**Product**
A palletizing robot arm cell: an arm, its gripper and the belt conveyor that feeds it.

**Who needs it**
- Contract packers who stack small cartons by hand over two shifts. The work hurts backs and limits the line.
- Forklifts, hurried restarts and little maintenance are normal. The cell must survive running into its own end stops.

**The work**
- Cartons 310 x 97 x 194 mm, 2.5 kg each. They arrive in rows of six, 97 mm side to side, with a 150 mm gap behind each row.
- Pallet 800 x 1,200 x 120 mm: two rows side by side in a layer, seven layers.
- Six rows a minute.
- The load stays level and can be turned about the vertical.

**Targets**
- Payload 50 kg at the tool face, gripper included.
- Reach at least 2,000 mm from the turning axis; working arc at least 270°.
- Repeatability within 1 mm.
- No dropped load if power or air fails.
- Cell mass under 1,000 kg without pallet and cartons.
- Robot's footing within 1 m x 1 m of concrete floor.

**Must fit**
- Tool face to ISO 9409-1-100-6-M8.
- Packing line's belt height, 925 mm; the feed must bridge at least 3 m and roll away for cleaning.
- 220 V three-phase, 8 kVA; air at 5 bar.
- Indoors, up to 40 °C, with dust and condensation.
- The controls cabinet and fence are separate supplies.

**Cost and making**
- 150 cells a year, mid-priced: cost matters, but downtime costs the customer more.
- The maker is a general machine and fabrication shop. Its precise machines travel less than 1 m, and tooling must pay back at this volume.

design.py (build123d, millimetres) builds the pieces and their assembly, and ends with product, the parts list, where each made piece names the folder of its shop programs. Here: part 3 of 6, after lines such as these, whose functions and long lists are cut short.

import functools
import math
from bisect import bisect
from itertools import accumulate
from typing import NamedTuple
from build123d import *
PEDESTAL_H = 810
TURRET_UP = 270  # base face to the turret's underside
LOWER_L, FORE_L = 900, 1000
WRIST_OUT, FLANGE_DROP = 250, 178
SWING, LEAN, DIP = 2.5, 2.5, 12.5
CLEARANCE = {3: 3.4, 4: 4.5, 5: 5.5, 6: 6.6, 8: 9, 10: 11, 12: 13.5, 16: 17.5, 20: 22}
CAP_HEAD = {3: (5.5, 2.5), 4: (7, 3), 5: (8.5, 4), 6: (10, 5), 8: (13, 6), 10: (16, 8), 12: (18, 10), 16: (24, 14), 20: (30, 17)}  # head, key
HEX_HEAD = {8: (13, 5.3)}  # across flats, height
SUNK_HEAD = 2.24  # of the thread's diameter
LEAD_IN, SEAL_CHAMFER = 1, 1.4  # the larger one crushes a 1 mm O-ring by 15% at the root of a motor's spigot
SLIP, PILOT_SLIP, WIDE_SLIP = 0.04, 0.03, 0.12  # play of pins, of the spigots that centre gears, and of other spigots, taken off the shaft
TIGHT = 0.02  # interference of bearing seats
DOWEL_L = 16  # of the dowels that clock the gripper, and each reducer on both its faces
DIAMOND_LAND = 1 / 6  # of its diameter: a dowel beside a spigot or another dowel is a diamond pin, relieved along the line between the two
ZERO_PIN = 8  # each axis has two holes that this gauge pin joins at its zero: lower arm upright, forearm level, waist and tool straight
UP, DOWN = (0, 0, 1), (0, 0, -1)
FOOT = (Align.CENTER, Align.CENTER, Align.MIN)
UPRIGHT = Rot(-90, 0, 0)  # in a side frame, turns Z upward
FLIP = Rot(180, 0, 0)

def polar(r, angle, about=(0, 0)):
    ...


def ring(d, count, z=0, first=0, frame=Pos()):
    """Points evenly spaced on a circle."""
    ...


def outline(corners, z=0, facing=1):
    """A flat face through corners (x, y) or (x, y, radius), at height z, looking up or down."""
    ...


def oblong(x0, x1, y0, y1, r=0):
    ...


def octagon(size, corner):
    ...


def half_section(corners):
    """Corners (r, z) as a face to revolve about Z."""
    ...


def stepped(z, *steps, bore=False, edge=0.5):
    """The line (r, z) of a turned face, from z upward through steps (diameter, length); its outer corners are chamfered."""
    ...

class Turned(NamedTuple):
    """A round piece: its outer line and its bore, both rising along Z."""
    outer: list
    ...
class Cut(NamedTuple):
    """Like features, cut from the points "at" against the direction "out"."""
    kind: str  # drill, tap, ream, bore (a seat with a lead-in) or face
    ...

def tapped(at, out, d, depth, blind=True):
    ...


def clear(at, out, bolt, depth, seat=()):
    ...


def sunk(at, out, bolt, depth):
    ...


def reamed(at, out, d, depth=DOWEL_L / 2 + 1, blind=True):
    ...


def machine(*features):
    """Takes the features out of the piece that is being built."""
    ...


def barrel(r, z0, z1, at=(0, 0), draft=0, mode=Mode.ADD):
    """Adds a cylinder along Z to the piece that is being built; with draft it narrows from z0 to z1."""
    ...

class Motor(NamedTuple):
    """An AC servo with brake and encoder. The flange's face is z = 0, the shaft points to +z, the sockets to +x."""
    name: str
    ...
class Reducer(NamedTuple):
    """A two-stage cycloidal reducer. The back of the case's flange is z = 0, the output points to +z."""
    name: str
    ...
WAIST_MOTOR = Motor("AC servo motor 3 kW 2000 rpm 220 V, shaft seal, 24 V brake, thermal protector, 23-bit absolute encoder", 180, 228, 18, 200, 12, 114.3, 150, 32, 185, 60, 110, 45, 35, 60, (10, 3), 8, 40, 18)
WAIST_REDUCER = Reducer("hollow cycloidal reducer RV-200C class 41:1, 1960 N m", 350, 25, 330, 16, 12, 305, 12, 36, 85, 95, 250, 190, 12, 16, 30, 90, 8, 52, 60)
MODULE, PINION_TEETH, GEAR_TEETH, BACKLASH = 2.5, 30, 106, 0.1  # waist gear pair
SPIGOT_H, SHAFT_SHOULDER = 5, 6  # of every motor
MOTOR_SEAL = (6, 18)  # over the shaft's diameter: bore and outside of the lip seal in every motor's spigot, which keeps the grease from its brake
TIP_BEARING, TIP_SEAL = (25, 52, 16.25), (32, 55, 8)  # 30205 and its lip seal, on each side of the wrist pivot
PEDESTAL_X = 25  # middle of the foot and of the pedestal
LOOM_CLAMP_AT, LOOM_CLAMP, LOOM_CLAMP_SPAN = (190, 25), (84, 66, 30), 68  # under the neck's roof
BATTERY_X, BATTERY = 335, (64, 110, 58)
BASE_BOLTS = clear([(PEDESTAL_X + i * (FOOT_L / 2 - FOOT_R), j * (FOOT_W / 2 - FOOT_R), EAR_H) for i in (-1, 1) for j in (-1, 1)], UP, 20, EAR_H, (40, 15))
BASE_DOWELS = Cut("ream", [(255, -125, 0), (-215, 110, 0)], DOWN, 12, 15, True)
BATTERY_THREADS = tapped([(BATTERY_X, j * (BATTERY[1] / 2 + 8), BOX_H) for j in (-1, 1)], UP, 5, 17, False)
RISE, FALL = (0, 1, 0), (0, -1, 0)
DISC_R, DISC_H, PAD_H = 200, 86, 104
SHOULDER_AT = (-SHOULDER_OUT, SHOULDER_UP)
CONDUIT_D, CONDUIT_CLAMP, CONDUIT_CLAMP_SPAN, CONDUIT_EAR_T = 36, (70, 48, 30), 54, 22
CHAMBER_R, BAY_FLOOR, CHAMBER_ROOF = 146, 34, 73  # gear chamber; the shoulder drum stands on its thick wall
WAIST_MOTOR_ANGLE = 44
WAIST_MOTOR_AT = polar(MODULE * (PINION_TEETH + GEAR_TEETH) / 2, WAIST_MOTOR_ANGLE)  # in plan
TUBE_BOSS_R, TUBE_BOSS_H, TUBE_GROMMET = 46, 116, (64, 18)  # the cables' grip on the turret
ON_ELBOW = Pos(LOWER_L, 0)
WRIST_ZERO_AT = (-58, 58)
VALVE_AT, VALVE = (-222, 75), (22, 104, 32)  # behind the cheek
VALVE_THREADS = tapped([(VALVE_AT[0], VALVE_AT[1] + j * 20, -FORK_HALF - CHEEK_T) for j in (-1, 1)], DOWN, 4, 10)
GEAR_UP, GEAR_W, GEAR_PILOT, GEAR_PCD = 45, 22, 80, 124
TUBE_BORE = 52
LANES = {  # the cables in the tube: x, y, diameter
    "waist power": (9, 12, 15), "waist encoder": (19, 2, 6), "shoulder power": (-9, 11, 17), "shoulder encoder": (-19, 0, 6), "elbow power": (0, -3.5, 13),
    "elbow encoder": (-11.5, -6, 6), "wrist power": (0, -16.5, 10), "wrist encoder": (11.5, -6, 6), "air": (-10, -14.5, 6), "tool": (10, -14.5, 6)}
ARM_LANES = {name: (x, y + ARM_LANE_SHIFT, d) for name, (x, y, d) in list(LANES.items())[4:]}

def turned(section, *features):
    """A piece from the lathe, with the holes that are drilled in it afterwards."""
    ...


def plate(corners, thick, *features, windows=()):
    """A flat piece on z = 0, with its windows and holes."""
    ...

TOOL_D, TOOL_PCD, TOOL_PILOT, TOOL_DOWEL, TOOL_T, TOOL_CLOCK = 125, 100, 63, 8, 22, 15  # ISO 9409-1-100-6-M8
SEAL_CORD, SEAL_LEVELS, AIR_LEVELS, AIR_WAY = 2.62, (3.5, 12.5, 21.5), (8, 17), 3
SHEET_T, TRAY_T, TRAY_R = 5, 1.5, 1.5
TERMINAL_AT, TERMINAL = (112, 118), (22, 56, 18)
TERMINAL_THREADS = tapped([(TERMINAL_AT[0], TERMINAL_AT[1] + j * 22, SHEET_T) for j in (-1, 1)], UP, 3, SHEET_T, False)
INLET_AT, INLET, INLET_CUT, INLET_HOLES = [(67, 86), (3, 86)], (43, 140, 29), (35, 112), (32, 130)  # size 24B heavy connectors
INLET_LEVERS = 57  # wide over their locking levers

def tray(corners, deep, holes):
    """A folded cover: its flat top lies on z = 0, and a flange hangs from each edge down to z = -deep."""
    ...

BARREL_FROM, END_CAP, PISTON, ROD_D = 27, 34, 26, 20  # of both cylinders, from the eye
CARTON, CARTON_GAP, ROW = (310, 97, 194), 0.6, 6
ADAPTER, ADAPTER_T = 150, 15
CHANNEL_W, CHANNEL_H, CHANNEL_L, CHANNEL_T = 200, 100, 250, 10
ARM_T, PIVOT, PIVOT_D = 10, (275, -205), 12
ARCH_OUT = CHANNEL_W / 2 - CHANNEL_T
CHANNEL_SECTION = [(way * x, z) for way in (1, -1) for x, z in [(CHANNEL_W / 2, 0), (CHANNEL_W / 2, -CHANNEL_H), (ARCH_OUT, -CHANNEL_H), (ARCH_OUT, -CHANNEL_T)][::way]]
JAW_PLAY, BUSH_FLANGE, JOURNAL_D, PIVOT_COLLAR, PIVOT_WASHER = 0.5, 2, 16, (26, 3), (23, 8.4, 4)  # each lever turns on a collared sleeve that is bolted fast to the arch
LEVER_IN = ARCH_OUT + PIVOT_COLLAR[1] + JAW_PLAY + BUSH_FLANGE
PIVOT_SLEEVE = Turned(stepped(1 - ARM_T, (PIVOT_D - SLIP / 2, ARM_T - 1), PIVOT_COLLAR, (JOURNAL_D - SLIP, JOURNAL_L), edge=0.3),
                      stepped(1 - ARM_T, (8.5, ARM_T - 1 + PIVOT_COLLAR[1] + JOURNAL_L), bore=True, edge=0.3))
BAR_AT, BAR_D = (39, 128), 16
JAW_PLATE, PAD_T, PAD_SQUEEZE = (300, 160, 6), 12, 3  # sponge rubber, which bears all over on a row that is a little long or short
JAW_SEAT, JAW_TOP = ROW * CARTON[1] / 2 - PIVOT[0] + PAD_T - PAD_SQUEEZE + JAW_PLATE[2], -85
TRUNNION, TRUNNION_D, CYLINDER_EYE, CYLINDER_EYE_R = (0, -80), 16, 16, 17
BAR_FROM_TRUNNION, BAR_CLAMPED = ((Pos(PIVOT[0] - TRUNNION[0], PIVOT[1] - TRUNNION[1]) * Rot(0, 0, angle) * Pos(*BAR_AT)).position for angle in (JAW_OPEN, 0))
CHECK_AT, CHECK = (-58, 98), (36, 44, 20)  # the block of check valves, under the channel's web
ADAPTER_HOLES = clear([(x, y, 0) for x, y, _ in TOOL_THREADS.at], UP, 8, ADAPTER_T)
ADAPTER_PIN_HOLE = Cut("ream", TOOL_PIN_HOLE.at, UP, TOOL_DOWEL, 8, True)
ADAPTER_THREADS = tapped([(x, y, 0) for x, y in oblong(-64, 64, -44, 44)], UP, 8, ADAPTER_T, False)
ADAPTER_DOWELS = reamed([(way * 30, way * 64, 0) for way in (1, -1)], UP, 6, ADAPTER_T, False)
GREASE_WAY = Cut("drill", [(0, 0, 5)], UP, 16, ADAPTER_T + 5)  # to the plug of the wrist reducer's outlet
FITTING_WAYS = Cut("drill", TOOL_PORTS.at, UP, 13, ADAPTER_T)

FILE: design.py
CHANNEL_HOLES = [clear(ADAPTER_THREADS.at, UP, 8, CHANNEL_T), Cut("drill", ADAPTER_HOLES.at, UP, 15, CHANNEL_T), *(cut._replace(depth=CHANNEL_T) for cut in (ADAPTER_DOWELS, FITTING_WAYS))]
ADAPTER_ZERO = reamed([(*WRIST_ZERO_AT, 0)], UP, ZERO_PIN, ADAPTER_T, False)
ZERO_WAY = clear(ADAPTER_ZERO.at, UP, 10, CHANNEL_T)
CHECK_THREADS = tapped([(CHECK_AT[0], CHECK_AT[1] + j * 16, 0) for j in (-1, 1)], UP, 4, CHANNEL_T, False)
ARCH_SCREWS = [(x, y) for x in (-90, 90) for y in (-48, -98)]
CHANNEL_SIDE_HOLES = [sunk([(way * CHANNEL_W / 2, x, y + ADAPTER_T) for x, y in ARCH_SCREWS], (way, 0, 0), 6, CHANNEL_T) for way in (1, -1)]
ARCH_HALF = [(108, -32, 8), (108, -ADAPTER_T - CHANNEL_H, 4), (186, -119, 190), (PIVOT[0] + 26, PIVOT[1] - 1, 17), (PIVOT[0] - 1, PIVOT[1] - 27, 17), (172, -150, 230)]
ARCH = ARCH_HALF + [(-x, y, r) for x, y, r in ARCH_HALF[::-1]]
ARCH_THREADS = tapped([(*p, ARM_T) for p in ARCH_SCREWS], UP, 6, ARM_T, False)
ARCH_PIVOTS = reamed([(way * PIVOT[0], PIVOT[1], ARM_T) for way in (1, -1)], UP, PIVOT_D, ARM_T, False)
ARCH_SEAT = Cut("ream", [(*TRUNNION, ARM_T)], UP, TRUNNION_D, ARM_T)
LEVER = [(JAW_SEAT, JAW_TOP - JAW_PLATE[1]), (JAW_SEAT + 20, JAW_TOP - JAW_PLATE[1], 6), (BAR_AT[0] + 17, BAR_AT[1] + 21, 11), (BAR_AT[0] - 12, BAR_AT[1] + 21, 11),
         (22, 50, 80), (-30, 0, 21), (JAW_SEAT, JAW_TOP + 14, 20)]
LEVER_SEAT = Cut("ream", [(0, 0, ARM_T)], UP, JOURNAL_D + 4, ARM_T)
LEVER_HOLE = clear([(*BAR_AT, ARM_T)], UP, 8, ARM_T)
JAW_SCREWS = (JAW_TOP - 25, JAW_TOP - JAW_PLATE[1] + 25)
LEVER_THREADS = tapped([(JAW_SEAT, y, ARM_T / 2) for y in JAW_SCREWS], (-1, 0, 0), 5, 12)
JAW_OUTLINE = oblong(-JAW_PLATE[0] / 2, JAW_PLATE[0] / 2, JAW_TOP - JAW_PLATE[1], JAW_TOP, 5)
JAW_HOLES = sunk([(way * (LEVER_IN + ARM_T / 2), y, JAW_PLATE[2]) for way in (1, -1) for y in JAW_SCREWS], UP, 5, JAW_PLATE[2])
PAD_HOLES = Cut("drill", [(x, y, PAD_T) for x, y, _ in JAW_HOLES.at], UP, 13, PAD_T)  # the plate comes off with its pad on
JAW_BAR = Turned(stepped(-LEVER_IN, (BAR_D - SLIP, 2 * LEVER_IN)))
BAR_THREADS = [tapped([(0, 0, way * LEVER_IN)], (0, 0, way), 8, 18) for way in (1, -1)]
TRUNNION_PIN = Turned(stepped(-ARCH_OUT + 0.2, (TRUNNION_D - SLIP, 2 * ARCH_OUT - 0.4)))
TRUNNION_SLEEVE_D, TRUNNION_SLEEVE_BORE, TRUNNION_SLEEVE_L = TRUNNION_D + 6, TRUNNION_D + 0.25, ARCH_OUT - ARM_T - CYLINDER_EYE - 0.6
TRUNNION_SLEEVE = Turned(stepped(0, (TRUNNION_SLEEVE_D, TRUNNION_SLEEVE_L)), stepped(0, (TRUNNION_SLEEVE_BORE, TRUNNION_SLEEVE_L), bore=True))


def make_gripper_adapter():
    with BuildPart() as adapter:
        extrude(outline(oblong(-ADAPTER / 2, ADAPTER / 2, -ADAPTER / 2, ADAPTER / 2), -ADAPTER_T), ADAPTER_T)
        revolve(Turned(stepped(-1, (TOOL_PILOT - SLIP, 6))).section(), Axis.Z)  # spigot
        machine(ADAPTER_HOLES, ADAPTER_PIN_HOLE, ADAPTER_ZERO, ADAPTER_THREADS, ADAPTER_DOWELS, GREASE_WAY, FITTING_WAYS)
    return adapter.part


def make_gripper_channel():
    with BuildPart() as channel:
        extrude(Plane.XZ.offset(CHANNEL_L / 2) * outline(CHANNEL_SECTION), -CHANNEL_L)
        machine(*CHANNEL_HOLES, ZERO_WAY, CHECK_THREADS, *CHANNEL_SIDE_HOLES)
    return channel.part


def make_arch():
    return plate(ARCH, ARM_T, ARCH_THREADS, ARCH_PIVOTS, ARCH_SEAT)


def make_jaw_lever():
    return plate(LEVER, ARM_T, LEVER_SEAT, LEVER_HOLE, LEVER_THREADS)


def make_pivot_sleeve():
    return turned(PIVOT_SLEEVE)


def make_jaw_plate():
    return plate(JAW_OUTLINE, JAW_PLATE[2], JAW_HOLES)


def make_jaw_pad():
    return plate(JAW_OUTLINE, PAD_T, PAD_HOLES)


def make_jaw_bar():
    return turned(JAW_BAR, *BAR_THREADS)


def make_trunnion_pin():
    return turned(TRUNNION_PIN)


def make_trunnion_sleeve():
    return turned(TRUNNION_SLEEVE)


# ---------------------------------------------------------------- Pedestal and conveyor: welded box sections, each along Z from 0
class Tube(NamedTuple):
    w: float
    h: float
    wall: float
    length: float

    @property
    def r(self):
        return 2 * self.wall

    @property
    def vent(self):
        """Lets the air out while the second end is welded shut."""
        return Cut("drill", [(0, -self.h / 2, self.length / 2)], FALL, 5, self.wall)


TOP_SIDE, TOP_T, LEG_AT, SHOE, SHOE_T, LOW_RAIL = 690, 23, 300, 140, 12, 185  # the top is 25 mm plate, faced by itself, then shimmed and screwed to the welded frame from below
TOP_PLATE_T, TOP_ISLAND = 25, 200  # under the base's hollow an island is left, with the holes that hold the plate on the mill
PEDESTAL_LEG = Tube(80, 80, 4, PEDESTAL_H - TOP_T - SHOE_T)
PEDESTAL_RAIL = PEDESTAL_LEG._replace(length=2 * LEG_AT - PEDESTAL_LEG.w)
TOP_OUTLINE, SHOE_OUTLINE = (oblong(-s / 2, s / 2, -s / 2, s / 2, 4) for s in (TOP_SIDE, SHOE))
TOP_THREADS = tapped([(x - PEDESTAL_X, y, TOP_T) for x, y, _ in BASE_BOLTS.at], UP, 20, TOP_T, False)
TOP_DOWELS = Cut("ream", [(x - PEDESTAL_X, y, TOP_T) for x, y, _ in BASE_DOWELS.at], UP, BASE_DOWELS.d, 12, True)
TOP_FIXINGS = clear(ring(TOP_ISLAND - 30, 8, TOP_PLATE_T), UP, 6, TOP_PLATE_T)
TOP_WEEP = Cut("drill", [(-160, 0, TOP_T)], UP, 12, TOP_T)  # lets condensation out of the base
FRAME_IN, GUSSET_T, GUSSET_L = LEG_AT - PEDESTAL_LEG.w / 2, 20, 180  # a gusset in each corner of the top rails takes two of the top's screws
GUSSET = [(FRAME_IN - GUSSET_L, FRAME_IN), (FRAME_IN, FRAME_IN - GUSSET_L), (FRAME_IN, FRAME_IN - 12), (FRAME_IN - 12, FRAME_IN)]
GUSSET_HOLES = clear([(222, 160, 0), (160, 222, 0)], DOWN, 16, GUSSET_T)
GUSSET_WAYS = Cut("drill", [(*TOP_THREADS.at[-1][:2][::way], 0) for way in (1, -1)], DOWN, 24, GUSSET_T)  # for the tip of a base bolt
FRAME_THREADS = tapped([tuple((Rot(0, 0, 90 * k) * Pos(x, y, TOP_T)).position) for k in range(4) for x, y, _ in GUSSET_HOLES.at], UP, 16, TOP_T, False)
SHOE_HOLES = clear([(way * 53, way * 53, SHOE_T) for way in (1, -1)], UP, 16, SHOE_T)  # for M16 floor anchors
CONVEYOR_Y, BELT_TOP, BELT_W, BELT_T = -1375, 925, 450, 3
HEAD_X, TAIL_X, ROLLER_D = -815, 2675, 60
ROLLER_Z = BELT_TOP - BELT_T - ROLLER_D / 2
STAND_X, STAND_Y, STAND_LOW, RAIL_IN, BLOCK_NOSE = (-435, 2365), 259, 160, 234, 50
SIDE_RAIL = Tube(70, 30, 2.5, TAIL_X - HEAD_X - 2 * BLOCK_NOSE)
TOP_RAIL = Tube(50, 50, 2.5, STAND_X[1] - STAND_X[0] + 50)
STAND_TOP = ROLLER_Z - SIDE_RAIL.w / 2 - TOP_RAIL.h
STAND_LEG = TOP_RAIL._replace(length=STAND_TOP - STAND_LOW)
LONG_RAIL = TOP_RAIL._replace(length=STAND_X[1] - STAND_X[0] - TOP_RAIL.w)
CROSS_RAIL = TOP_RAIL._replace(length=2 * STAND_Y - TOP_RAIL.w)
CASTOR_X, NUT_PLATE_T = (-270, 2150), 20
NUT_PLATE = oblong(-24, 24, -24, 24, 4)
NUT_PLATE_THREAD = tapped([(0, 0, NUT_PLATE_T)], UP, 16, NUT_PLATE_T, False)
BED_L, BED_T = SIDE_RAIL.length / 2 - 1, 3
BED = oblong(-BED_L / 2, BED_L / 2, -RAIL_IN, RAIL_IN)
IDLER_D, IDLER_STEPS = 50, (-880, 0, 880)  # three idlers, shimmed to the frame's width, carry the return strand
IDLER_Z = ROLLER_Z - ROLLER_D / 2 - BELT_T - IDLER_D / 2
IDLER_HOLES, IDLER_WAYS = (Cut("drill", [(STAND_TOP + TOP_RAIL.w / 2 - IDLER_Z, way * TOP_RAIL.h / 2, TOP_RAIL.length / 2 + x) for x in IDLER_STEPS], (0, way, 0), d, TOP_RAIL.wall)
                           for way, d in ((1, CLEARANCE[8]), (-1, 14)))
ROLLER_BEARING, BLOCK_T, BLOCK_L, BLOCK_SCREWS = (20, 42, 12), 24, 160, (110, 145)  # 6004-2RS
FIXED_SCREWS = (65, *BLOCK_SCREWS)  # the head blocks have a third, which braces the drive plate against the toothed belt's pull
END_FLOAT = 1  # on each side: the outer rings slide in their blocks, which takes up the welded frame's width
TAKE_UP, SLACKEN, JACK_DROP, TOE = 40, 10, 45, 30  # a jack screw under each rail pushes the tail block's toe, to tension and track the belt
JACK_LUG = (20, 20, 25)
JACK_THREAD = tapped([(0, 0, JACK_LUG[2])], UP, 8, JACK_LUG[2], False)
BLOCK = [(-31, -31, 30), (10, -31, 10), (16, -JACK_DROP - 7, 2), (TOE, -JACK_DROP - 7, 2), (TOE, -24, 10), (BLOCK_L, -24, 4), (BLOCK_L, 24, 4), (BLOCK_NOSE - 8, 24, 30), (20, 31, 30), (-31, 31, 30)]
BLOCK_SEAT = Cut("bore", [(0, 0, BLOCK_T)], UP, ROLLER_BEARING[1], ROLLER_BEARING[2] + END_FLOAT)
BLOCK_WAY = Cut("drill", [(0, 0, BLOCK_T)], UP, 24, BLOCK_T)
BLOCK_RELIEF = Cut("face", [(0, 0, BLOCK_T - BLOCK_SEAT.depth)], UP, 34, 1)
BLOCK_THREADS = tapped([(x, 0, BLOCK_T) for x in FIXED_SCREWS], UP, 8, BLOCK_T, False)
RAIL_HOLES = clear([(0, -SIDE_RAIL.h / 2, x - BLOCK_NOSE) for x in FIXED_SCREWS], FALL, 8, SIDE_RAIL.wall)
RAIL_EARTH_THREAD = tapped([(SIDE_RAIL.w / 2, 0, 160)], (1, 0, 0), 5, SIDE_RAIL.wall, False)  # under the near rail, on bare metal
SLOT_FROM, SLOT_TO = (SIDE_RAIL.length + BLOCK_NOSE - x for x in (BLOCK_SCREWS[1] + SLACKEN, BLOCK_SCREWS[0] - TAKE_UP))
RAIL_SLOT = Plane.XZ.offset(SIDE_RAIL.h / 2) * Pos(0, (SLOT_FROM + SLOT_TO) / 2) * SlotCenterToCenter(SLOT_TO - SLOT_FROM, CLEARANCE[8], rotation=90).face()
QUEUE_X, RUN_OUT = -480, 100  # the first carton at the pick point, and the belt's way while it ramps down
SENSOR_X, SENSOR, SENSOR_SPAN = (QUEUE_X - CARTON[1] / 2 + RUN_OUT, QUEUE_X + (ROW - 1) * CARTON[1]), (12, 20, 34), 26  # on the far rail
SENSOR_THREADS = tapped([(SIDE_RAIL.w / 2, 0, x - HEAD_X - BLOCK_NOSE + i * SENSOR_SPAN / 2) for x in SENSOR_X for i in (-1, 1)], (1, 0, 0), 3, SIDE_RAIL.wall, False)
RAIL_OUT = RAIL_IN + SIDE_RAIL.h
BLOCK_IN = RAIL_OUT - SIDE_RAIL.wall - BLOCK_T
ROLLER_L, ROLLER_WALL, PLUG_L = 460, 4, 25
CROWN, CROWN_L = 0.4, 115  # both ends of a roller taper, so that the belt centres itself
ROLLER_TUBE = Turned([(ROLLER_D / 2 - CROWN, 0), (ROLLER_D / 2, CROWN_L), (ROLLER_D / 2, ROLLER_L - CROWN_L), (ROLLER_D / 2 - CROWN, ROLLER_L)],
                     [(ROLLER_D / 2 - ROLLER_WALL, z) for z in (0, ROLLER_L)])
PLUG = ((ROLLER_D - 2 * ROLLER_WALL - 0.2, PLUG_L), (ROLLER_D - 2 * CROWN, 3), (26, BLOCK_IN - ROLLER_L / 2 - 3))
JOURNAL, PULLEY_BORE = (ROLLER_BEARING[0] + TIGHT / 2, ROLLER_BEARING[2]), 18
PULLEY_KEY, KEY_SEAT, PULLEY_OUT = (6, 6, 25), PULLEY_BORE / 2 - 3.5, 23  # DIN 6885 A 6 x 6 x 25
KEY_AT = RAIL_OUT - ROLLER_L / 2 + PULLEY_OUT + 10
KEY_FACE = Plane((KEY_SEAT, 0, KEY_AT), UP, (1, 0, 0)) * SlotOverall(PULLEY_KEY[2], PULLEY_KEY[0]).face()
ROLLER_END = Turned(stepped(-PLUG_L, *PLUG, JOURNAL))
DRIVE_END = Turned(stepped(-PLUG_L, *PLUG, JOURNAL, (PULLEY_BORE - SLIP, 63)))
GEARMOTOR_AT, GEARMOTOR_PCD, GEARMOTOR_SPIGOT = (70, -170), 104, 36  # from the head roller

PULLEY_D, PULLEY_W, PULLEY_FLANGE, TOOTHED_BELT = 59.75, 22, (66, 3), (3.5, 20)  # 24 teeth of 8 mm pitch: the belt pulls 425 N, and 650 N at the motor's peak
DRIVE_PLATE_T, GUARD_H = 6, 50
GUARD = oblong(-35, 157, -244, 35)
DRIVE_PLATE = oblong(-38, 160, -247, 35, 4)
GUARD_POSTS = [(135, -60), (-12, -226)]
SWITCH_AT, SWITCH = (40, -82), (80, 60, 56)  # behind the plate
SWITCH_THREADS = tapped([(SWITCH_AT[0] + i * (SWITCH[0] / 2 + 8), SWITCH_AT[1], 0) for i in (-1, 1)], DOWN, 5, DRIVE_PLATE_T, False)
PLATE_EARTH_THREAD = tapped([(140, -96, 0)], DOWN, 5, DRIVE_PLATE_T, False)  # on bare metal
DRIVE_PLATE_HOLES = [clear([(x, 0, DRIVE_PLATE_T) for x in FIXED_SCREWS], UP, 8, DRIVE_PLATE_T), Cut("drill", [(0, 0, DRIVE_PLATE_T)], UP, 26, DRIVE_PLATE_T)]
GEARMOTOR_HOLES = clear(ring(GEARMOTOR_PCD, 4, DRIVE_PLATE_T, 45, Pos(*GEARMOTOR_AT)), UP, 6, DRIVE_PLATE_T)
MOTOR_SHIFT = 3  # each way, to tension the toothed belt
GEARMOTOR_SLOTS = [oblong(x - d / 2, x + d / 2, y - d / 2 - MOTOR_SHIFT, y + d / 2 + MOTOR_SHIFT, d / 2)
                   for x, y, d in [(*GEARMOTOR_AT, GEARMOTOR_SPIGOT + 1), *((x, y, GEARMOTOR_HOLES.d) for x, y, _ in GEARMOTOR_HOLES.at)]]
GUARD_POST_THREADS = tapped([(*p, DRIVE_PLATE_T) for p in GUARD_POSTS], UP, 4, DRIVE_PLATE_T, False)
GUARD_HOLES = clear([(*p, TRAY_T) for p in GUARD_POSTS], UP, 4, TRAY_T)


def box_tube(tube, *features):
    with BuildPart() as piece:
        with BuildSketch():
            RectangleRounded(tube.w, tube.h, tube.r)
            RectangleRounded(tube.w - 2 * tube.wall, tube.h - 2 * tube.wall, tube.r - tube.wall, mode=Mode.SUBTRACT)
        extrude(amount=tube.length)
        machine(*features)
    return piece.part


def make_pedestal_top():
    with BuildPart() as top:
        extrude(outline(TOP_OUTLINE), TOP_T)
        Box(TOP_ISLAND, TOP_ISLAND, TOP_PLATE_T, align=FOOT)
        machine(TOP_THREADS, TOP_DOWELS, FRAME_THREADS, TOP_FIXINGS, TOP_WEEP)
    return top.part


def make_pedestal_gusset():
    return plate(GUSSET, GUSSET_T, GUSSET_HOLES, GUSSET_WAYS)


def make_pedestal_leg():
    return box_tube(PEDESTAL_LEG, PEDESTAL_LEG.vent)


def make_pedestal_rail():
    return box_tube(PEDESTAL_RAIL, PEDESTAL_RAIL.vent)


def make_pedestal_shoe():
    return plate(SHOE_OUTLINE, SHOE_T, SHOE_HOLES)


def make_side_rail():
    with BuildPart() as rail:
        add(box_tube(SIDE_RAIL, RAIL_HOLES, SENSOR_THREADS, RAIL_EARTH_THREAD))
        extrude(RAIL_SLOT, -SIDE_RAIL.wall, mode=Mode.SUBTRACT)
    return rail.part


def make_top_rail():
    return box_tube(TOP_RAIL, IDLER_HOLES, IDLER_WAYS)


def make_stand_leg():
    return box_tube(STAND_LEG, STAND_LEG.vent)


def make_long_rail():
    return box_tube(LONG_RAIL, LONG_RAIL.vent)


def make_cross_rail():
    return box_tube(CROSS_RAIL, CROSS_RAIL.vent)


def make_nut_plate():
    return plate(NUT_PLATE, NUT_PLATE_T, NUT_PLATE_THREAD)


def make_belt_bed():
    return plate(BED, BED_T)


def make_left_bearing_block():
    return plate(BLOCK, BLOCK_T, BLOCK_SEAT, BLOCK_WAY, BLOCK_RELIEF, BLOCK_THREADS)


def make_right_bearing_block():
    with BuildPart() as block:
        mirror(make_left_bearing_block(), Plane.XZ)
    return block.part


def make_jack_lug():
    with BuildPart() as lug:
        Box(*JACK_LUG, align=FOOT)
        machine(JACK_THREAD)
    return lug.part


ROLLER_VENT = Cut("drill", [(0, -ROLLER_D / 2, 40)], FALL, 3, ROLLER_WALL + 1)


def make_roller_tube():
    return turned(ROLLER_TUBE, ROLLER_VENT)


def make_roller_end():
    return turned(ROLLER_END)


def make_drive_end():
    with BuildPart() as end:
        revolve(DRIVE_END.section(), Axis.Z)
        extrude(KEY_FACE, PULLEY_KEY[1], mode=Mode.SUBTRACT)
    return end.part


def make_drive_plate():
    return plate(DRIVE_PLATE, DRIVE_PLATE_T, *DRIVE_PLATE_HOLES, GUARD_POST_THREADS, SWITCH_THREADS, PLATE_EARTH_THREAD, windows=GEARMOTOR_SLOTS)


def make_belt_guard():
    return tray(GUARD, GUARD_H - 0.5, GUARD_HOLES)


# ---------------------------------------------------------------- Bought units, drawn to their outer sizes with their main parts
SOCKETS = {40: (1.5, 46, 60), 23: (1, 28, 40), 17: (1, 21, 32), 12: (1, 16, 32)}  # thread: pitch, the plug's diameter and length
SOCKET_L, SMALL_SOCKET = 10, 12
RUNNING = 0.05


def bush(outer, inner, z0, z1):
    with BuildPart() as piece:
        revolve(half_section(oblong(inner / 2, outer / 2, z0, z1)), Axis.Z)
    return piece.part


def motor_sockets(m):
    """For the power and the encoder socket: its root, with Z outward, and its thread."""
    return [(Location(Plane((m.size / 2, 0, -m.stator_l - m.brake_l / 2), z_dir=(1, 0, 0))), m.socket),
            (Location(Plane((m.encoder_d / 2 + 2, 0, -m.stator_l - m.brake_l - m.encoder_l / 2), z_dir=(1, 0, 0))), SMALL_SOCKET)]


def motor_seats(m):
    """The width of a rotor bearing, and where the two begin."""
    wide = round(0.45 * m.shaft)
    return wide, (-wide - 2, -m.stator_l + 2)


def make_motor_frame(m):
    wide, (front, back) = motor_seats(m)
    with BuildPart() as frame:
        with BuildSketch():
            Rectangle(m.flange, m.flange)
            Circle(m.corners / 2, mode=Mode.INTERSECT)
        extrude(amount=-m.flange_t)
        extrude(outline(octagon(m.size, m.bevel), -m.stator_l), m.stator_l - 1)
        revolve(Turned(stepped(-1, (m.spigot - PILOT_SLIP, SPIGOT_H + 1))).section(), Axis.Z)
        barrel(m.shaft / 2 + 4, SPIGOT_H, -m.stator_l, mode=Mode.SUBTRACT)
        barrel((m.shaft + MOTOR_SEAL[1]) / 2, 0, SPIGOT_H, mode=Mode.SUBTRACT)
        barrel(m.shaft, back, front + wide, mode=Mode.SUBTRACT)
        barrel(0.44 * m.size, back + wide + 2, front - 8, mode=Mode.SUBTRACT)
        machine(clear(m.holes(), UP, m.bolt, m.flange_t))
    return frame.part


def make_motor_stator(m):
    wide, (front, back) = motor_seats(m)
    return bush(0.88 * m.size, 0.52 * m.size, back + wide + 6, front - 12)


def make_motor_bearing(m):
    return bush(2 * m.shaft, m.shaft + RUNNING, 0, motor_seats(m)[0])


def make_motor_shaft_seal(m):
    return make_lip_seal(*(m.shaft + more for more in MOTOR_SEAL), SPIGOT_H)


def make_motor_rotor(m):
    wide, (front, back) = motor_seats(m)
    disc = -m.stator_l - m.brake_l / 4
    with BuildPart() as rotor:
        barrel(m.shaft / 2, -m.stator_l - m.brake_l / 2, m.shaft_l)
        barrel(m.shaft / 2 + 3, back + wide + RUNNING, front - RUNNING)
        barrel((m.shaft + MOTOR_SEAL[0]) / 2, 0, SHAFT_SHOULDER)
        barrel(0.26 * m.size - 1, back + wide + 10, front - 16)  # magnets
        barrel(0.32 * m.size, disc - 2, disc + 2)  # brake disc
        barrel(4, -m.stator_l, -m.stator_l - m.brake_l - m.encoder_l / 2)
        barrel(0.3 * m.encoder_d, -m.stator_l - m.brake_l - m.encoder_l / 2, -m.stator_l - m.brake_l - m.encoder_l / 2 + 2)  # code disc
        with Locations((m.shaft / 2, 0, m.shaft_l - 3)):  # DIN 6885 key
            Box(2 * m.key[1], m.key[0], 0.7 * m.shaft_l, align=(Align.CENTER, Align.CENTER, Align.MAX))
        barrel(m.end_screw / 2, m.shaft_l, m.shaft_l - 2.5 * m.end_screw, mode=Mode.SUBTRACT)
    return rotor.part


def socket(place, thread):
    with Locations(place):
        Cylinder(thread / 2, SOCKET_L, align=FOOT)
    with Locations(place * Pos(0, 0, -5)):
        Cylinder(SOCKETS[thread][1] / 2, 5, align=FOOT)


def make_motor_brake(m):
    disc = -m.stator_l - m.brake_l / 4
    with BuildPart() as brake:
        extrude(outline(octagon(m.size, m.bevel), -m.stator_l - m.brake_l), m.brake_l)
        chamfer(brake.edges().group_by(Axis.Z)[0], 0.04 * m.size)
        barrel(m.shaft / 2 + 2, -m.stator_l, -m.stator_l - m.brake_l, mode=Mode.SUBTRACT)
        barrel(0.32 * m.size + 2, disc - 2.3, disc + 2.3, mode=Mode.SUBTRACT)
        socket(*motor_sockets(m)[0])
    return brake.part


def make_motor_encoder(m):
    top = -m.stator_l - m.brake_l
    with BuildPart() as encoder:
        barrel(m.encoder_d / 2, top, top - m.encoder_l)
        fillet(encoder.edges().group_by(Axis.Z)[0], 4)
        barrel(m.encoder_d / 2 - 4, top - 4, top - m.encoder_l + 4, mode=Mode.SUBTRACT)
        barrel(6, top, top - 4, mode=Mode.SUBTRACT)
        socket(*motor_sockets(m)[1])
    return encoder.part


def make_plug(thread):
    _, d, length = SOCKETS[thread]
    with BuildPart() as plug:
        revolve(half_section([(thread / 2, 0), (d / 2, 0), (d / 2, 16), (d / 2 - 1, 17), (d / 2 - 2, length), (0, length), (0, SOCKET_L + 1), (thread / 2, SOCKET_L + 1)]), Axis.Z)
    return plug.part


def reducer_levels(g):
    """Along the axis: the rear, the first disc, the second disc, the spur gears, the output flange, the end of the front bearing."""
    return [round(-g.tail + share * (g.tail + g.out), 1) for share in (0, 0.18, 0.31, 0.44, 0.56, 0.72)]


def reducer_gears(g):
    """The radius of the input gear, and the circle of the crankshafts."""
    return (g.sleeve / 2, 0.56 * g.spigot) if g.hollow else (round(0.065 * g.spigot, 1), 0.46 * g.spigot)


def make_reducer_case(g):
    rear, discs, _, spurs, _, shoulder = reducer_levels(g)
    d, mouth, groove = g.spigot, g.out_d / 2 + 0.025 * g.spigot, -g.spigot_l / 2
    r = (d - PILOT_SLIP) / 2
    with BuildPart() as case:
        revolve(half_section([(0.44 * d, rear + 1), (0.47 * d, rear + 1), (0.47 * d, -g.spigot_l), (r - 0.5, -g.spigot_l), (r, -g.spigot_l + 0.5),
                              (r, groove - 1.4), (r - 1.6, groove - 1.4), (r - 1.6, groove + 1.4), (r, groove + 1.4), (r, 0), (g.flange / 2 - WIDE_SLIP, 0), (g.flange / 2 - WIDE_SLIP, g.flange_t),
                              (r, g.flange_t), (r, g.front - 1), (r - 1, g.front), (mouth, g.front), (mouth, shoulder), (0.44 * d, shoulder),
                              (0.44 * d, spurs), (0.41 * d, spurs), (0.41 * d, discs), (0.44 * d, discs)]), Axis.Z)
        machine(clear(g.case_holes(g.flange_t), UP, g.bolt, g.flange_t), Cut("drill", g.case_pin(g.flange_t), UP, g.dowel, g.flange_t))
    return case.part


def make_reducer_carrier(g):
    rear, discs, _, _, flange, shoulder = reducer_levels(g)
    d, r = g.spigot, (g.out_d - PILOT_SLIP) / 2
    with BuildPart() as carrier:
        barrel(0.38 * d, rear, discs)
        revolve(Turned([(0.38 * d, flange), (0.38 * d, shoulder + RUNNING), (r, shoulder + RUNNING), (r, g.out - 0.5), (g.out_d / 2 - 0.5, g.out)]).section(), Axis.Z)
        for x, y, _ in ring(0.62 * d, 3, first=60):  # posts
            barrel(0.05 * d, discs, flange, (x, y))
        for x, y, _ in ring(reducer_gears(g)[1], 3):
            barrel(0.04 * d, rear, flange + 0.02 * d, (x, y), mode=Mode.SUBTRACT)
        barrel(g.sleeve / 2 + 0.5, rear, discs, mode=Mode.SUBTRACT)
        if g.hollow:
            barrel(g.hollow / 2, flange, g.out, mode=Mode.SUBTRACT)
        machine(Cut("drill", g.out_holes(g.out), UP, g.out_bolt, g.out_thread), Cut("drill", g.out_pin(g.out), UP, g.dowel, DOWEL_L / 2), Cut("drill", g.outlet(g.out), UP, 8, g.out - flange))
    return carrier.part


def make_reducer_bearing(g):
    return bush(0.88 * g.spigot, 0.76 * g.spigot + 2 * RUNNING, 0, 0.15 * (g.tail + g.out))


def make_reducer_disc(g):
    _, first, second, *_ = reducer_levels(g)
    with BuildPart() as disc:
        with BuildSketch():
            Circle(0.41 * g.spigot - 0.5)
            Circle(g.sleeve / 2 + 2, mode=Mode.SUBTRACT)
            with PolarLocations(reducer_gears(g)[1] / 2, 3):
                Circle(0.06 * g.spigot, mode=Mode.SUBTRACT)
            with PolarLocations(0.31 * g.spigot, 3, 60):
                Circle(0.065 * g.spigot, mode=Mode.SUBTRACT)
        extrude(amount=second - first - 0.6)
    return disc.part


def make_reducer_crank(g):
    rear, discs, _, spurs, flange, _ = reducer_levels(g)
    pinion, circle = reducer_gears(g)
    with BuildPart() as crank:
        barrel(0.04 * g.spigot, rear, flange + 0.02 * g.spigot)
        barrel(0.06 * g.spigot, discs, spurs)  # throws with their needle cages
        barrel(circle / 2 - pinion - 0.3, spurs + 1, flange - 1)  # spur gear
    return crank.part


def make_reducer_o_ring(g):
    with BuildPart() as seal:
        with Locations((0, 0, -g.spigot_l / 2)):
            Torus(g.spigot / 2 - 0.6, 1)
    return seal.part


def make_motor_o_ring(m):
    with BuildPart() as seal:
        Torus(int(m.spigot) / 2 + 0.5, 0.5)
    return seal.part


def make_reducer_seal(g):
    return bush(g.out_d + 0.05 * g.spigot, g.out_d, g.front - 6, g.front)


def make_input_gear(g, m, face):
    """In the frame of its motor, which stands at z = face on the reducer: keyed on the shaft, and drawn onto its end by a screw."""
    end, tip = m.shaft_l, reducer_levels(g)[4] - 1 - face
    with BuildPart() as gear:
        barrel(g.sleeve / 2, SPIGOT_H + 3, end + 6)
        barrel(reducer_gears(g)[0], end, tip)
        barrel(m.shaft / 2, 0, end, mode=Mode.SUBTRACT)
        extrude(outline(oblong(0, m.shaft / 2 + m.key[1] + 0.3, -m.key[0] / 2, m.key[0] / 2)), m.shaft_l - 2, mode=Mode.SUBTRACT)
        machine(clear([(0, 0, tip)], UP, m.end_screw, tip - end, (CAP_HEAD[m.end_screw][0] + 1, tip - end - 3.25 * m.end_screw)))
    return gear.part


def make_input_sleeve():
    g = WAIST_REDUCER
    with BuildPart() as sleeve:
        barrel(g.sleeve / 2, -GEAR_UP, reducer_levels(g)[4] - 1)
        barrel(GEAR_PCD / 2 + 8, -GEAR_UP, -g.tail - 0.2)
        barrel((GEAR_PILOT - SLIP) / 2, -GEAR_UP, -GEAR_UP - 6)
        barrel(g.hollow / 2 + 3, -GEAR_UP - 6, g.out, mode=Mode.SUBTRACT)
        machine(Cut("drill", ring(GEAR_PCD, 6, -GEAR_UP), DOWN, 6, GEAR_UP - g.tail))
    return sleeve.part


def raceway(bearing, gap):
    bore, outer, wide = bearing
    r = bore / 2 + 0.16 * (outer - bore) + gap
    rises = [(0, 0), (0.25, 1)] if bearing == TIP_BEARING else [(0, 0), (0, 0.25), (0.15, 0.4), (0.15, 0.6), (0, 0.75), (0, 1)]
    return [(r + rise * wide, share * wide) for rise, share in rises]


def make_inner_ring(bearing):
    bore, _, wide = bearing
    return turned(Turned(raceway(bearing, 0), stepped(0, (bore, wide), bore=True)))


def make_outer_ring(bearing):
    _, outer, wide = bearing
    return turned(Turned(stepped(0, (outer, wide)), raceway(bearing, RUNNING)))


def make_lip_seal(shaft, outer, wide):
    return bush(outer, shaft, 0, wide)


def hex_socket(key, top, deep):
    extrude(Pos(0, 0, top) * Face(Wire.make_polygon([polar(key / math.sqrt(3), 60 * k) for k in range(6)])), deep, dir=DOWN, mode=Mode.SUBTRACT)


@functools.cache
def make_screw(standard, d, length):
    """ISO4762 cap screw, ISO10642 countersunk screw or ISO4017 hexagon screw; the shank points to -z."""
    head, key = CAP_HEAD[d]
    shank = [(0, -length), (0.4 * d, -length), (d / 2, 0.1 * d - length)]
    with BuildPart() as screw:
        if standard == "ISO10642":
            revolve(half_section([*shank, (d / 2, (1 - SUNK_HEAD) * d / 2), (SUNK_HEAD * d / 2, 0), (0, 0)]), Axis.Z)
            hex_socket(CAP_HEAD[{4: 3, 5: 4, 6: 5, 8: 6, 10: 8}[d]][1], 0, 0.4 * d)
        elif standard == "ISO4017":
            revolve(half_section([*shank, (d / 2, 0), (0, 0)]), Axis.Z)
            hexagon(*HEX_HEAD[d])
        else:
            revolve(half_section([*shank, (d / 2, 0), (head / 2, 0), (head / 2, 0.9 * d), (head / 2 - 0.1 * d, d), (0, d)]), Axis.Z)
            hex_socket(key, d, 0.55 * d)
    return screw.part


def make_set_screw(d, length):
    with BuildPart() as screw:
        barrel(d / 2, 0, -length)
        hex_socket(d / 2, 0, d / 2)
    return screw.part


def make_dowel(d, length):
    return turned(Turned(stepped(0, (d, length), edge=d / 10)))


def make_diamond_pin(d, length, head=None):
    """The shank is pressed in below z = 0. The head, usually half the length, is relieved along X and bears on two narrow lands."""
    head, land = head or length / 2, DIAMOND_LAND * d / 2
    relief = [(land, d / 2), (d / 2 - land, 0), (land, -d / 2), (d, -d / 2), (d, d / 2)]
    with BuildPart() as pin:
        revolve(Turned(stepped(head - length, (d + TIGHT, length - head), (d - SLIP, head), edge=d / 10)).section(), Axis.Z)
        for way in (1, -1):
            extrude(outline([(way * x, y) for x, y in relief]), head, mode=Mode.SUBTRACT)
    return pin.part


def hexagon(across, high):
    extrude(Face(Wire.make_polygon([polar(across / math.sqrt(3), 60 * k) for k in range(6)])), high, dir=UP)


def make_nut(d, across, high):
    with BuildPart() as nut:
        hexagon(across, high)
        barrel(d / 2, 0, high, mode=Mode.SUBTRACT)
    return nut.part


def make_post(length, stud):
    """An M4 hexagon spacer, male below and female above."""
    with BuildPart() as post:
        hexagon(8, length)
        barrel(2, 0, -stud)
        barrel(2, length, length - 10, mode=Mode.SUBTRACT)
    return post.part


def make_buffer(d, high):
    """A polyurethane buffer on an M8 stud."""
    return turned(Turned([(4, -11), (4, 0), (d / 2, 0), (d / 2, high - 6), (d / 2 - 5, high)]))


def make_grease_nipple(d):
    with BuildPart() as nipple:
        hexagon(d + 2, 5)
        revolve(Turned([(d / 2, -6), (d / 2, 5), (0.9 * d - 1, 5), (0.9 * d - 1, 2.2 * d), (d / 2, 2.6 * d)]).section(), Axis.Z)  # with its dust cap
    return nipple.part


def lane_holes(lanes, z, length):
    return [Cut("drill", [(x, y, z)], DOWN, d, length) for x, y, d in lanes.values()]


def make_tube_grommet():
    r, length = TUBE_GROMMET[0] / 2 + 0.2, TUBE_GROMMET[1]
    return turned(Turned([(r - 1, 0), (r, 1), (r, length), (r + 6, length), (r + 6, length + 2)]), *lane_holes(LANES, 0, length + 2))


def make_tube_liner():
    r = (TUBE_BORE + TIGHT) / 2
    return turned(Turned([(r + 5, -4), (r + 5, 0), (r, 0), (r, 19.5), (r - 0.5, 20)], [(r + 3, -4), (r, -2.5), (r - 1.5, 1), (r - 1.5, 20)]))


def make_loom_clamp():
    """The cables run along Z; the screws come from +Y."""
    w, h, length = LOOM_CLAMP
    screws = clear([(i * LOOM_CLAMP_SPAN / 2, h / 2, length / 2) for i in (-1, 1)], RISE, 6, h)
    return plate(oblong(-w / 2, w / 2, -h / 2, h / 2, 2), length, screws, *lane_holes(LANES, 0, length))


def make_grommet(hole, length, lanes={}):
    """A rubber stopper that grips each cable in a hole of its own; its lip lies under z = 0."""
    r = hole / 2 + 0.2
    return turned(Turned([(r + 5, -3), (r + 5, 0), (r, 0), (r, length - 1), (r - 1, length)]), *lane_holes(lanes, -3, length + 3))


CLIP_T, CLIP_W = 2, 14
PAIR_LANES = {side: (4 * side, 0, 6) for side in (-1, 1)}
CONDUIT_SOCKET, AIR_FITTING_L = 14, 18


def clip_lanes(d):
    """A cable of diameter d and one of 6 mm, side by side along X: y, z, diameter."""
    return [(9 + d / 2, CLIP_T + d / 2, d), (13 + d, CLIP_T + d / 2, 6)]


def make_cable_clip(d):
    with BuildPart() as clip:
        extrude(Plane.YZ * outline(oblong(7, 18 + d, 0, d + 2 * CLIP_T, 4)), CLIP_W / 2, both=True)
        extrude(outline(oblong(-CLIP_W / 2, CLIP_W / 2, -7, 14)), CLIP_T)
        machine(clear([(0, 0, CLIP_T)], UP, 5, CLIP_T), *(Cut("drill", [(CLIP_W / 2, y, z)], (1, 0, 0), size, CLIP_W) for y, z, size in clip_lanes(d)))
    return clip.part


def make_conduit_clamp():
    """The cables run along Z, and leave through the conduit's socket; the screws come from +Y."""
    w, h, length = CONDUIT_CLAMP
    with BuildPart() as clamp:
        extrude(outline(oblong(-w / 2, w / 2, -h / 2, h / 2, 2), -length / 2), length)
        barrel(CONDUIT_D / 2 + 3, length / 2, length / 2 + CONDUIT_SOCKET)
        barrel(CONDUIT_D / 2 + 0.2, length / 2, length / 2 + CONDUIT_SOCKET, mode=Mode.SUBTRACT)
        machine(clear([(i * CONDUIT_CLAMP_SPAN / 2, h / 2, 0) for i in (-1, 1)], RISE, 6, h), *lane_holes(ARM_LANES, -length / 2, length))
    return clamp.part


def make_air_fitting():
    with BuildPart() as fitting:
        hexagon(10, AIR_FITTING_L)
        barrel(2.5, 0, -4)
        barrel(AIR_WAY / 2, -4, AIR_FITTING_L, mode=Mode.SUBTRACT)
    return fitting.part


def make_swivel_seal():
    """An X-ring, as it is before its groove squeezes it."""
    lobes = [polar(SEAL_CORD * (0.707 if k % 2 else 0.4), 45 * k, ((TOOL_D + SEAL_CORD) / 2, 0)) for k in range(8)]
    with BuildPart() as seal:
        revolve(half_section(lobes), Axis.Z)
    return seal.part


DRAIN_FITTING_L = 28


def make_drain_fitting():
    with BuildPart() as fitting:
        hexagon(12, DRAIN_FITTING_L)
        barrel(4, 0, -8)
        barrel(2.5, -8, DRAIN_FITTING_L, mode=Mode.SUBTRACT)
    return fitting.part


def make_sensor():
    with BuildPart() as sensor:
        Box(*SENSOR, align=FOOT)
        Box(SENSOR_SPAN + 10, SENSOR[1] - 4, CLIP_T, align=FOOT)
        machine(clear([(i * SENSOR_SPAN / 2, 0, CLIP_T) for i in (-1, 1)], UP, 3, CLIP_T))
    return sensor.part


def make_idler_axle():
    ends = [Cut("drill", [(0, 0, way * RAIL_IN)], (0, 0, way), 8, 18) for way in (1, -1)]
    return turned(Turned(stepped(-RAIL_IN, (18, 3), (14, 2 * RAIL_IN - 6), (18, 3))), *ends)


def make_idler_shell():
    return turned(Turned(stepped(3.2 - RAIL_IN, (IDLER_D, 2 * RAIL_IN - 6.4), edge=1), [(7 + RUNNING, way * (RAIL_IN - 3.2)) for way in (-1, 1)]))


def make_earth_lug():
    with BuildPart() as lug:
        with BuildSketch():
            with Locations((7, 0)):
                SlotCenterToCenter(14, 10)
            Circle(2.65, mode=Mode.SUBTRACT)
        extrude(amount=1)
    return lug.part


def make_air_coupling():
    with BuildPart() as coupling:
        hexagon(17, 8)
        barrel(6, -16, 24)
        barrel(2.5, -16, 24, mode=Mode.SUBTRACT)
    return coupling.part


def make_inlet():
    w, h, high = INLET
    with BuildPart() as inlet:
        extrude(outline(oblong(-w / 2, w / 2, -h / 2, h / 2, 3)), 4)
        extrude(outline(oblong(-w / 2, w / 2, 10 - h / 2, h / 2 - 10, 5)), high)
        insert = oblong(-16, 16, 2 - INLET_CUT[1] / 2, INLET_CUT[1] / 2 - 2, 2)
        extrude(outline(insert, high - 14), 14, mode=Mode.SUBTRACT)
        extrude(outline(insert, -16), 16)
        for end in (Pos(), Rot(0, 0, 180)):  # locking levers: a pin, two cheeks and a handle
            add(end * Solid.make_cylinder(3, INLET_LEVERS, Plane((-INLET_LEVERS / 2, 40, 10), z_dir=(1, 0, 0))))
            cheek = [(32, 5, 3), (48, 5, 3), (h / 2 + 9, 22, 3), (h / 2 + 9, 32, 3), (32, 36, 6)]
            for x in (-INLET_LEVERS / 2, INLET_LEVERS / 2 - 4):
                extrude(end * (Plane.YZ.offset(x) * outline(cheek)), 4)
            extrude(end * (Plane.YZ * outline(oblong(h / 2 + 2, h / 2 + 8, 23, 31, 2))), INLET_LEVERS / 2 - 1, both=True)
        machine(clear([(i * INLET_HOLES[0] / 2, j * INLET_HOLES[1] / 2, 4) for i in (-1, 1) for j in (-1, 1)], UP, 4, 4))
    return inlet.part


def make_battery_box():
    w, l, high = BATTERY
    with BuildPart() as box:
        extrude(outline(oblong(-w / 2, w / 2, -l / 2, l / 2, 6)), high)
        fillet(box.edges().group_by(Axis.Z)[-1], 4)
        extrude(outline(oblong(-12, 12, -l / 2 - 16, l / 2 + 16, 6)), 4)
        machine(clear([(0, y, 4) for _, y, _ in BATTERY_THREADS.at], UP, 5, 4))
    return box.part


def make_terminal_strip():
    w, l, high = TERMINAL
    with BuildPart() as strip:
        Box(w, l, 4, align=FOOT)
        Box(w, l - 22, high, align=FOOT)
        machine(clear([(0, y - TERMINAL_AT[1], 4) for _, y, _ in TERMINAL_THREADS.at], UP, 3, 4))
    return strip.part


def make_valve():
    with BuildPart() as valve:
        Box(*VALVE, align=FOOT)
        machine(clear([(0, y - VALVE_AT[1], VALVE[2]) for _, y, _ in VALVE_THREADS.at], UP, 4, VALVE[2]))
    return valve.part


def make_check_block():
    with BuildPart() as block:
        Box(*CHECK, align=FOOT)
        machine(clear([(0, y - CHECK_AT[1], CHECK[2]) for _, y, _ in CHECK_THREADS.at], UP, 4, CHECK[2]))
    return block.part


def along_x(r, x0, x1, mode=Mode.ADD):
    add(Solid.make_cylinder(r, x1 - x0, Plane((x0, 0, 0), z_dir=(1, 0, 0))), mode=mode)


def make_cylinder_barrel(ram):
    (size, bore, _), start, end, r = ram, BARREL_FROM, ram.end, CYLINDER_EYE_R
    with BuildPart() as cylinder:
        extrude(Plane.YZ.offset(start) * outline(octagon(size, 7)), end - start)
        extrude(outline([(-r, -r, r - 1), (start + 1, -r), (start + 1, r), (-r, r, r - 1)], -CYLINDER_EYE / 2), CYLINDER_EYE)
        barrel(TRUNNION_D / 2 + 0.02, -CYLINDER_EYE, CYLINDER_EYE, mode=Mode.SUBTRACT)
        along_x(bore / 2, start + END_CAP, end - END_CAP, Mode.SUBTRACT)
        along_x(ROD_D / 2 + RUNNING, start + END_CAP, end, Mode.SUBTRACT)
    return cylinder.part


def make_cylinder_rod(ram):
    piston, reach = BARREL_FROM + END_CAP, BAR_FROM_TRUNNION.length
    with BuildPart() as rod:
        along_x(ram.bore / 2 - RUNNING, piston, piston + PISTON)
        along_x(ROD_D / 2, piston, reach - 14)
        along_x(ROD_D / 2 + 2, reach - 52, reach - 12)
        barrel(17, -10, 10, (reach, 0))
        barrel(BAR_D / 2, -12, 12, (reach, 0), mode=Mode.SUBTRACT)
    return rod.part


def make_pivot_bush():
    r = LEVER_SEAT.d / 2 + TIGHT
    return turned(Turned([(r + 2, -BUSH_FLANGE), (r + 2, 0), (r, 0), (r, ARM_T)], [(JOURNAL_D / 2, -BUSH_FLANGE), (JOURNAL_D / 2, ARM_T)]))


def make_belt(length, wheel, thick, wide):
    """An endless belt round two like wheels, at the origin and on +X."""
    with BuildPart() as belt:
        with BuildSketch():
            with Locations((length / 2, 0)):
                SlotCenterToCenter(length, wheel + 2 * thick)
                SlotCenterToCenter(length, wheel, mode=Mode.SUBTRACT)
        extrude(amount=wide / 2, both=True)
    return belt.part


PULLEY_HUB, PULLEY_SCREW_AT, KEY_TOP = (40, 10), 19, KEY_SEAT + PULLEY_KEY[1]
PULLEY_THREAD = Cut("drill", [(PULLEY_HUB[0] / 2, 0, PULLEY_SCREW_AT)], (1, 0, 0), 5, 9)
GEARMOTOR_SOCKET = Location(Plane((78, 0, -155), z_dir=(1, 0, 0)))


def make_pulley():
    back, length = -PULLEY_W / 2 - PULLEY_FLANGE[1], PULLEY_W + 2 * PULLEY_FLANGE[1] + PULLEY_HUB[1]
    with BuildPart() as pulley:
        revolve(Turned(stepped(back, PULLEY_FLANGE, (PULLEY_D, PULLEY_W), PULLEY_FLANGE, PULLEY_HUB), stepped(back, (PULLEY_BORE, length), bore=True)).section(), Axis.Z)
        extrude(outline(oblong(0, KEY_TOP + 0.3, -PULLEY_KEY[0] / 2, PULLEY_KEY[0] / 2), back), length, mode=Mode.SUBTRACT)
        machine(PULLEY_THREAD)
    return pulley.part


def make_pulley_key():
    with BuildPart() as key:
        extrude(KEY_FACE, PULLEY_KEY[1])
    return key.part


def make_motor_switch():
    w, l, high = SWITCH
    with BuildPart() as switch:
        extrude(outline(oblong(-w / 2, w / 2, -l / 2, l / 2, 6)), high)
        extrude(outline(oblong(-w / 2 - 16, w / 2 + 16, -10, 10, 6)), 4)
        machine(clear([(x - SWITCH_AT[0], 0, 4) for x, _, _ in SWITCH_THREADS.at], UP, 5, 4))
    return switch.part


def make_gearmotor():
    with BuildPart() as motor:
        extrude(outline(oblong(-45, 45, -45, 45, 6), -85), 85)
        barrel(44, -85, -225)
        barrel(GEARMOTOR_SPIGOT / 2, 0, 4)
        extrude(outline(oblong(40, 76, -30, 30, 5), -190), 70)  # terminal box
        socket(GEARMOTOR_SOCKET, SMALL_SOCKET)
        barrel(PULLEY_BORE / 2 + RUNNING, -40, 4, mode=Mode.SUBTRACT)
        machine(Cut("drill", ring(GEARMOTOR_PCD, 4, 0, 45), UP, 6, 14))
    return motor.part


def make_gearmotor_shaft():
    with BuildPart() as shaft:
        revolve(Turned(stepped(-39.9, (PULLEY_BORE - SLIP, 88))).section(), Axis.Z)
        extrude(Pos(0, 0, ROLLER_L / 2 - RAIL_OUT) * KEY_FACE, PULLEY_KEY[1])
    return shaft.part


def make_levelling_foot():
    return turned(Turned([(45, 0), (45, 8), (16, 26), (16, 40), (8, 40), (8, STAND_LOW + 25)]))


CASTOR_AXLE, CASTOR_D = (22, -94), 76


def make_castor_fork():
    with BuildPart() as fork:
        barrel(8, 0, NUT_PLATE_T - 1)
        barrel(30, 0, -22)
        extrude(Plane.XZ * outline([(-26, -20), (26, -20), (CASTOR_AXLE[0] + 16, CASTOR_AXLE[1] - 12, 10), (CASTOR_AXLE[0] - 12, CASTOR_AXLE[1] - 12, 10)]), 19, both=True)
        extrude(Plane.XZ * outline(oblong(-40, 70, -130, -28)), 16, both=True, mode=Mode.SUBTRACT)
        extrude(outline(oblong(20, 72, -14, 14, 4), -28), 5)  # brake pedal
        add(Solid.make_cylinder(5, 36, Plane((CASTOR_AXLE[0], -18, CASTOR_AXLE[1]), z_dir=RISE)))
    return fork.part


def make_castor_wheel():
    return turned(Turned(stepped(-15, (CASTOR_D, 30), edge=4), [(5, -15), (5, 15)]))


def make_tube_cap():
    w, inner = TOP_RAIL.w, TOP_RAIL.w / 2 - TOP_RAIL.wall + TIGHT
    with BuildPart() as cap:
        extrude(outline(oblong(-w / 2, w / 2, -w / 2, w / 2, TOP_RAIL.r)), 3)
        extrude(outline(oblong(-inner, inner, -inner, inner, TOP_RAIL.wall), -12), 12)
    return cap.part


PALLET, PALLET_AT, STACK_X, LAYERS, QUEUE = (800, 1200, 120), (-1505, -90), -1500, 7, 7

def make_pallet():
    w, l, high = PALLET
    with BuildPart() as pallet:
        with Locations((0, 0, high - 12)):
            Box(w, l, 12, align=FOOT)
        with GridLocations((w - 80) / 2, (l - 140) / 2, 3, 3):
            Box(80, 140, high - 12, align=FOOT)
        with GridLocations((w - 80) / 2, 1, 3, 1):
            Box(80, l, 14, align=FOOT)
    return pallet.part


def make_carton(high):
    with BuildPart() as carton:
        Box(CARTON[0] - CARTON_GAP, CARTON[1] - CARTON_GAP, high, align=FOOT)
        chamfer(carton.edges(), 2)
    return carton.part


BASE = Pos(0, 0, PEDESTAL_H)
PLAN = BASE * Pos(0, 0, TURRET_UP) * Rot(0, 0, SWING)
TURRET = PLAN * Rot(90, 0, 0)
SHOULDER = TURRET * Pos(*SHOULDER_AT)
LOWER = SHOULDER * Rot(0, 0, 90 + LEAN)
ELBOW = LOWER * ON_ELBOW * Rot(0, 0, -90 - LEAN)
FORE = ELBOW * Rot(0, 0, 180 + DIP)
WRIST = FORE * Pos(FORE_L, 0) * Rot(0, 0, -180 - DIP)
TOOL = WRIST * Pos(-WRIST_OUT, -FLANGE_DROP) * UPRIGHT * Rot(0, 0, -SWING)
TIP = FORE * Pos(FORE_L, 0)


class Drive(NamedTuple):
    """An axis: its units, and the frames of the reducer's case and carrier, of the motor and of its rotor."""
    motor: Motor
    reducer: Reducer
    case: Location
    carrier: Location
    frame: Location
    rotor: Location

    def motor_bearings(self):
        return [self.frame * Pos(0, 0, z) for z in motor_seats(self.motor)[1]]

    def main_bearings(self):
        rear, discs, _, _, flange, _ = reducer_levels(self.reducer)
        return [self.case * Pos(0, 0, z) for z in (discs - 0.15 * (self.reducer.tail + self.reducer.out), flange)]

    def discs(self):
        return [self.carrier * Pos(0, 0, z + 0.3) for z in reducer_levels(self.reducer)[1:3]]

    def cranks(self):
        return [self.carrier * Pos(*p) for p in ring(reducer_gears(self.reducer)[1], 3)]

    def motor_seal(self):
        return self.frame * Pos(0, 0, 0.3 * SEAL_CHAMFER)

    def sockets(self):
        return [self.frame * place for place, _ in motor_sockets(self.motor)]

    def case_dowel(self, z=0, way=FLIP):
        return self.case * Pos(*self.reducer.case_pin(z)) * way

    def out_dowel(self):
        return self.carrier * Pos(*self.reducer.out_pin(self.reducer.out)) * Rot(0, 0, 180 / self.reducer.out_bolts)

    def outlet(self):
        return self.carrier * Pos(*self.reducer.outlet(self.reducer.out))


def in_line(motor, reducer, case, carrier, face):
    frame = case * Pos(0, 0, face)
    return Drive(motor, reducer, case, carrier, frame, frame)


GROMMET = PLAN * Pos(0, 0, TUBE_BOSS_H - TUBE_GROMMET[1])
GEAR_FRAME = PLAN * Rot(0, 0, WAIST_MOTOR_ANGLE)
GEAR_BEARING_FRAME = PLAN * Pos(0, 0, CHAMBER_ROOF - 1)
PINION_FRAME = PLAN * Pos(*WAIST_MOTOR_AT) * Rot(0, 0, WAIST_MOTOR_ANGLE + 180 / PINION_TEETH)
J1 = Drive(WAIST_MOTOR, WAIST_REDUCER, PLAN * FLIP, BASE * Pos(0, 0, TURRET_UP) * FLIP, PLAN * Pos(*WAIST_MOTOR_AT, PAD_H) * Rot(0, 0, 90) * FLIP, PINION_FRAME * Pos(0, 0, PAD_H) * FLIP)
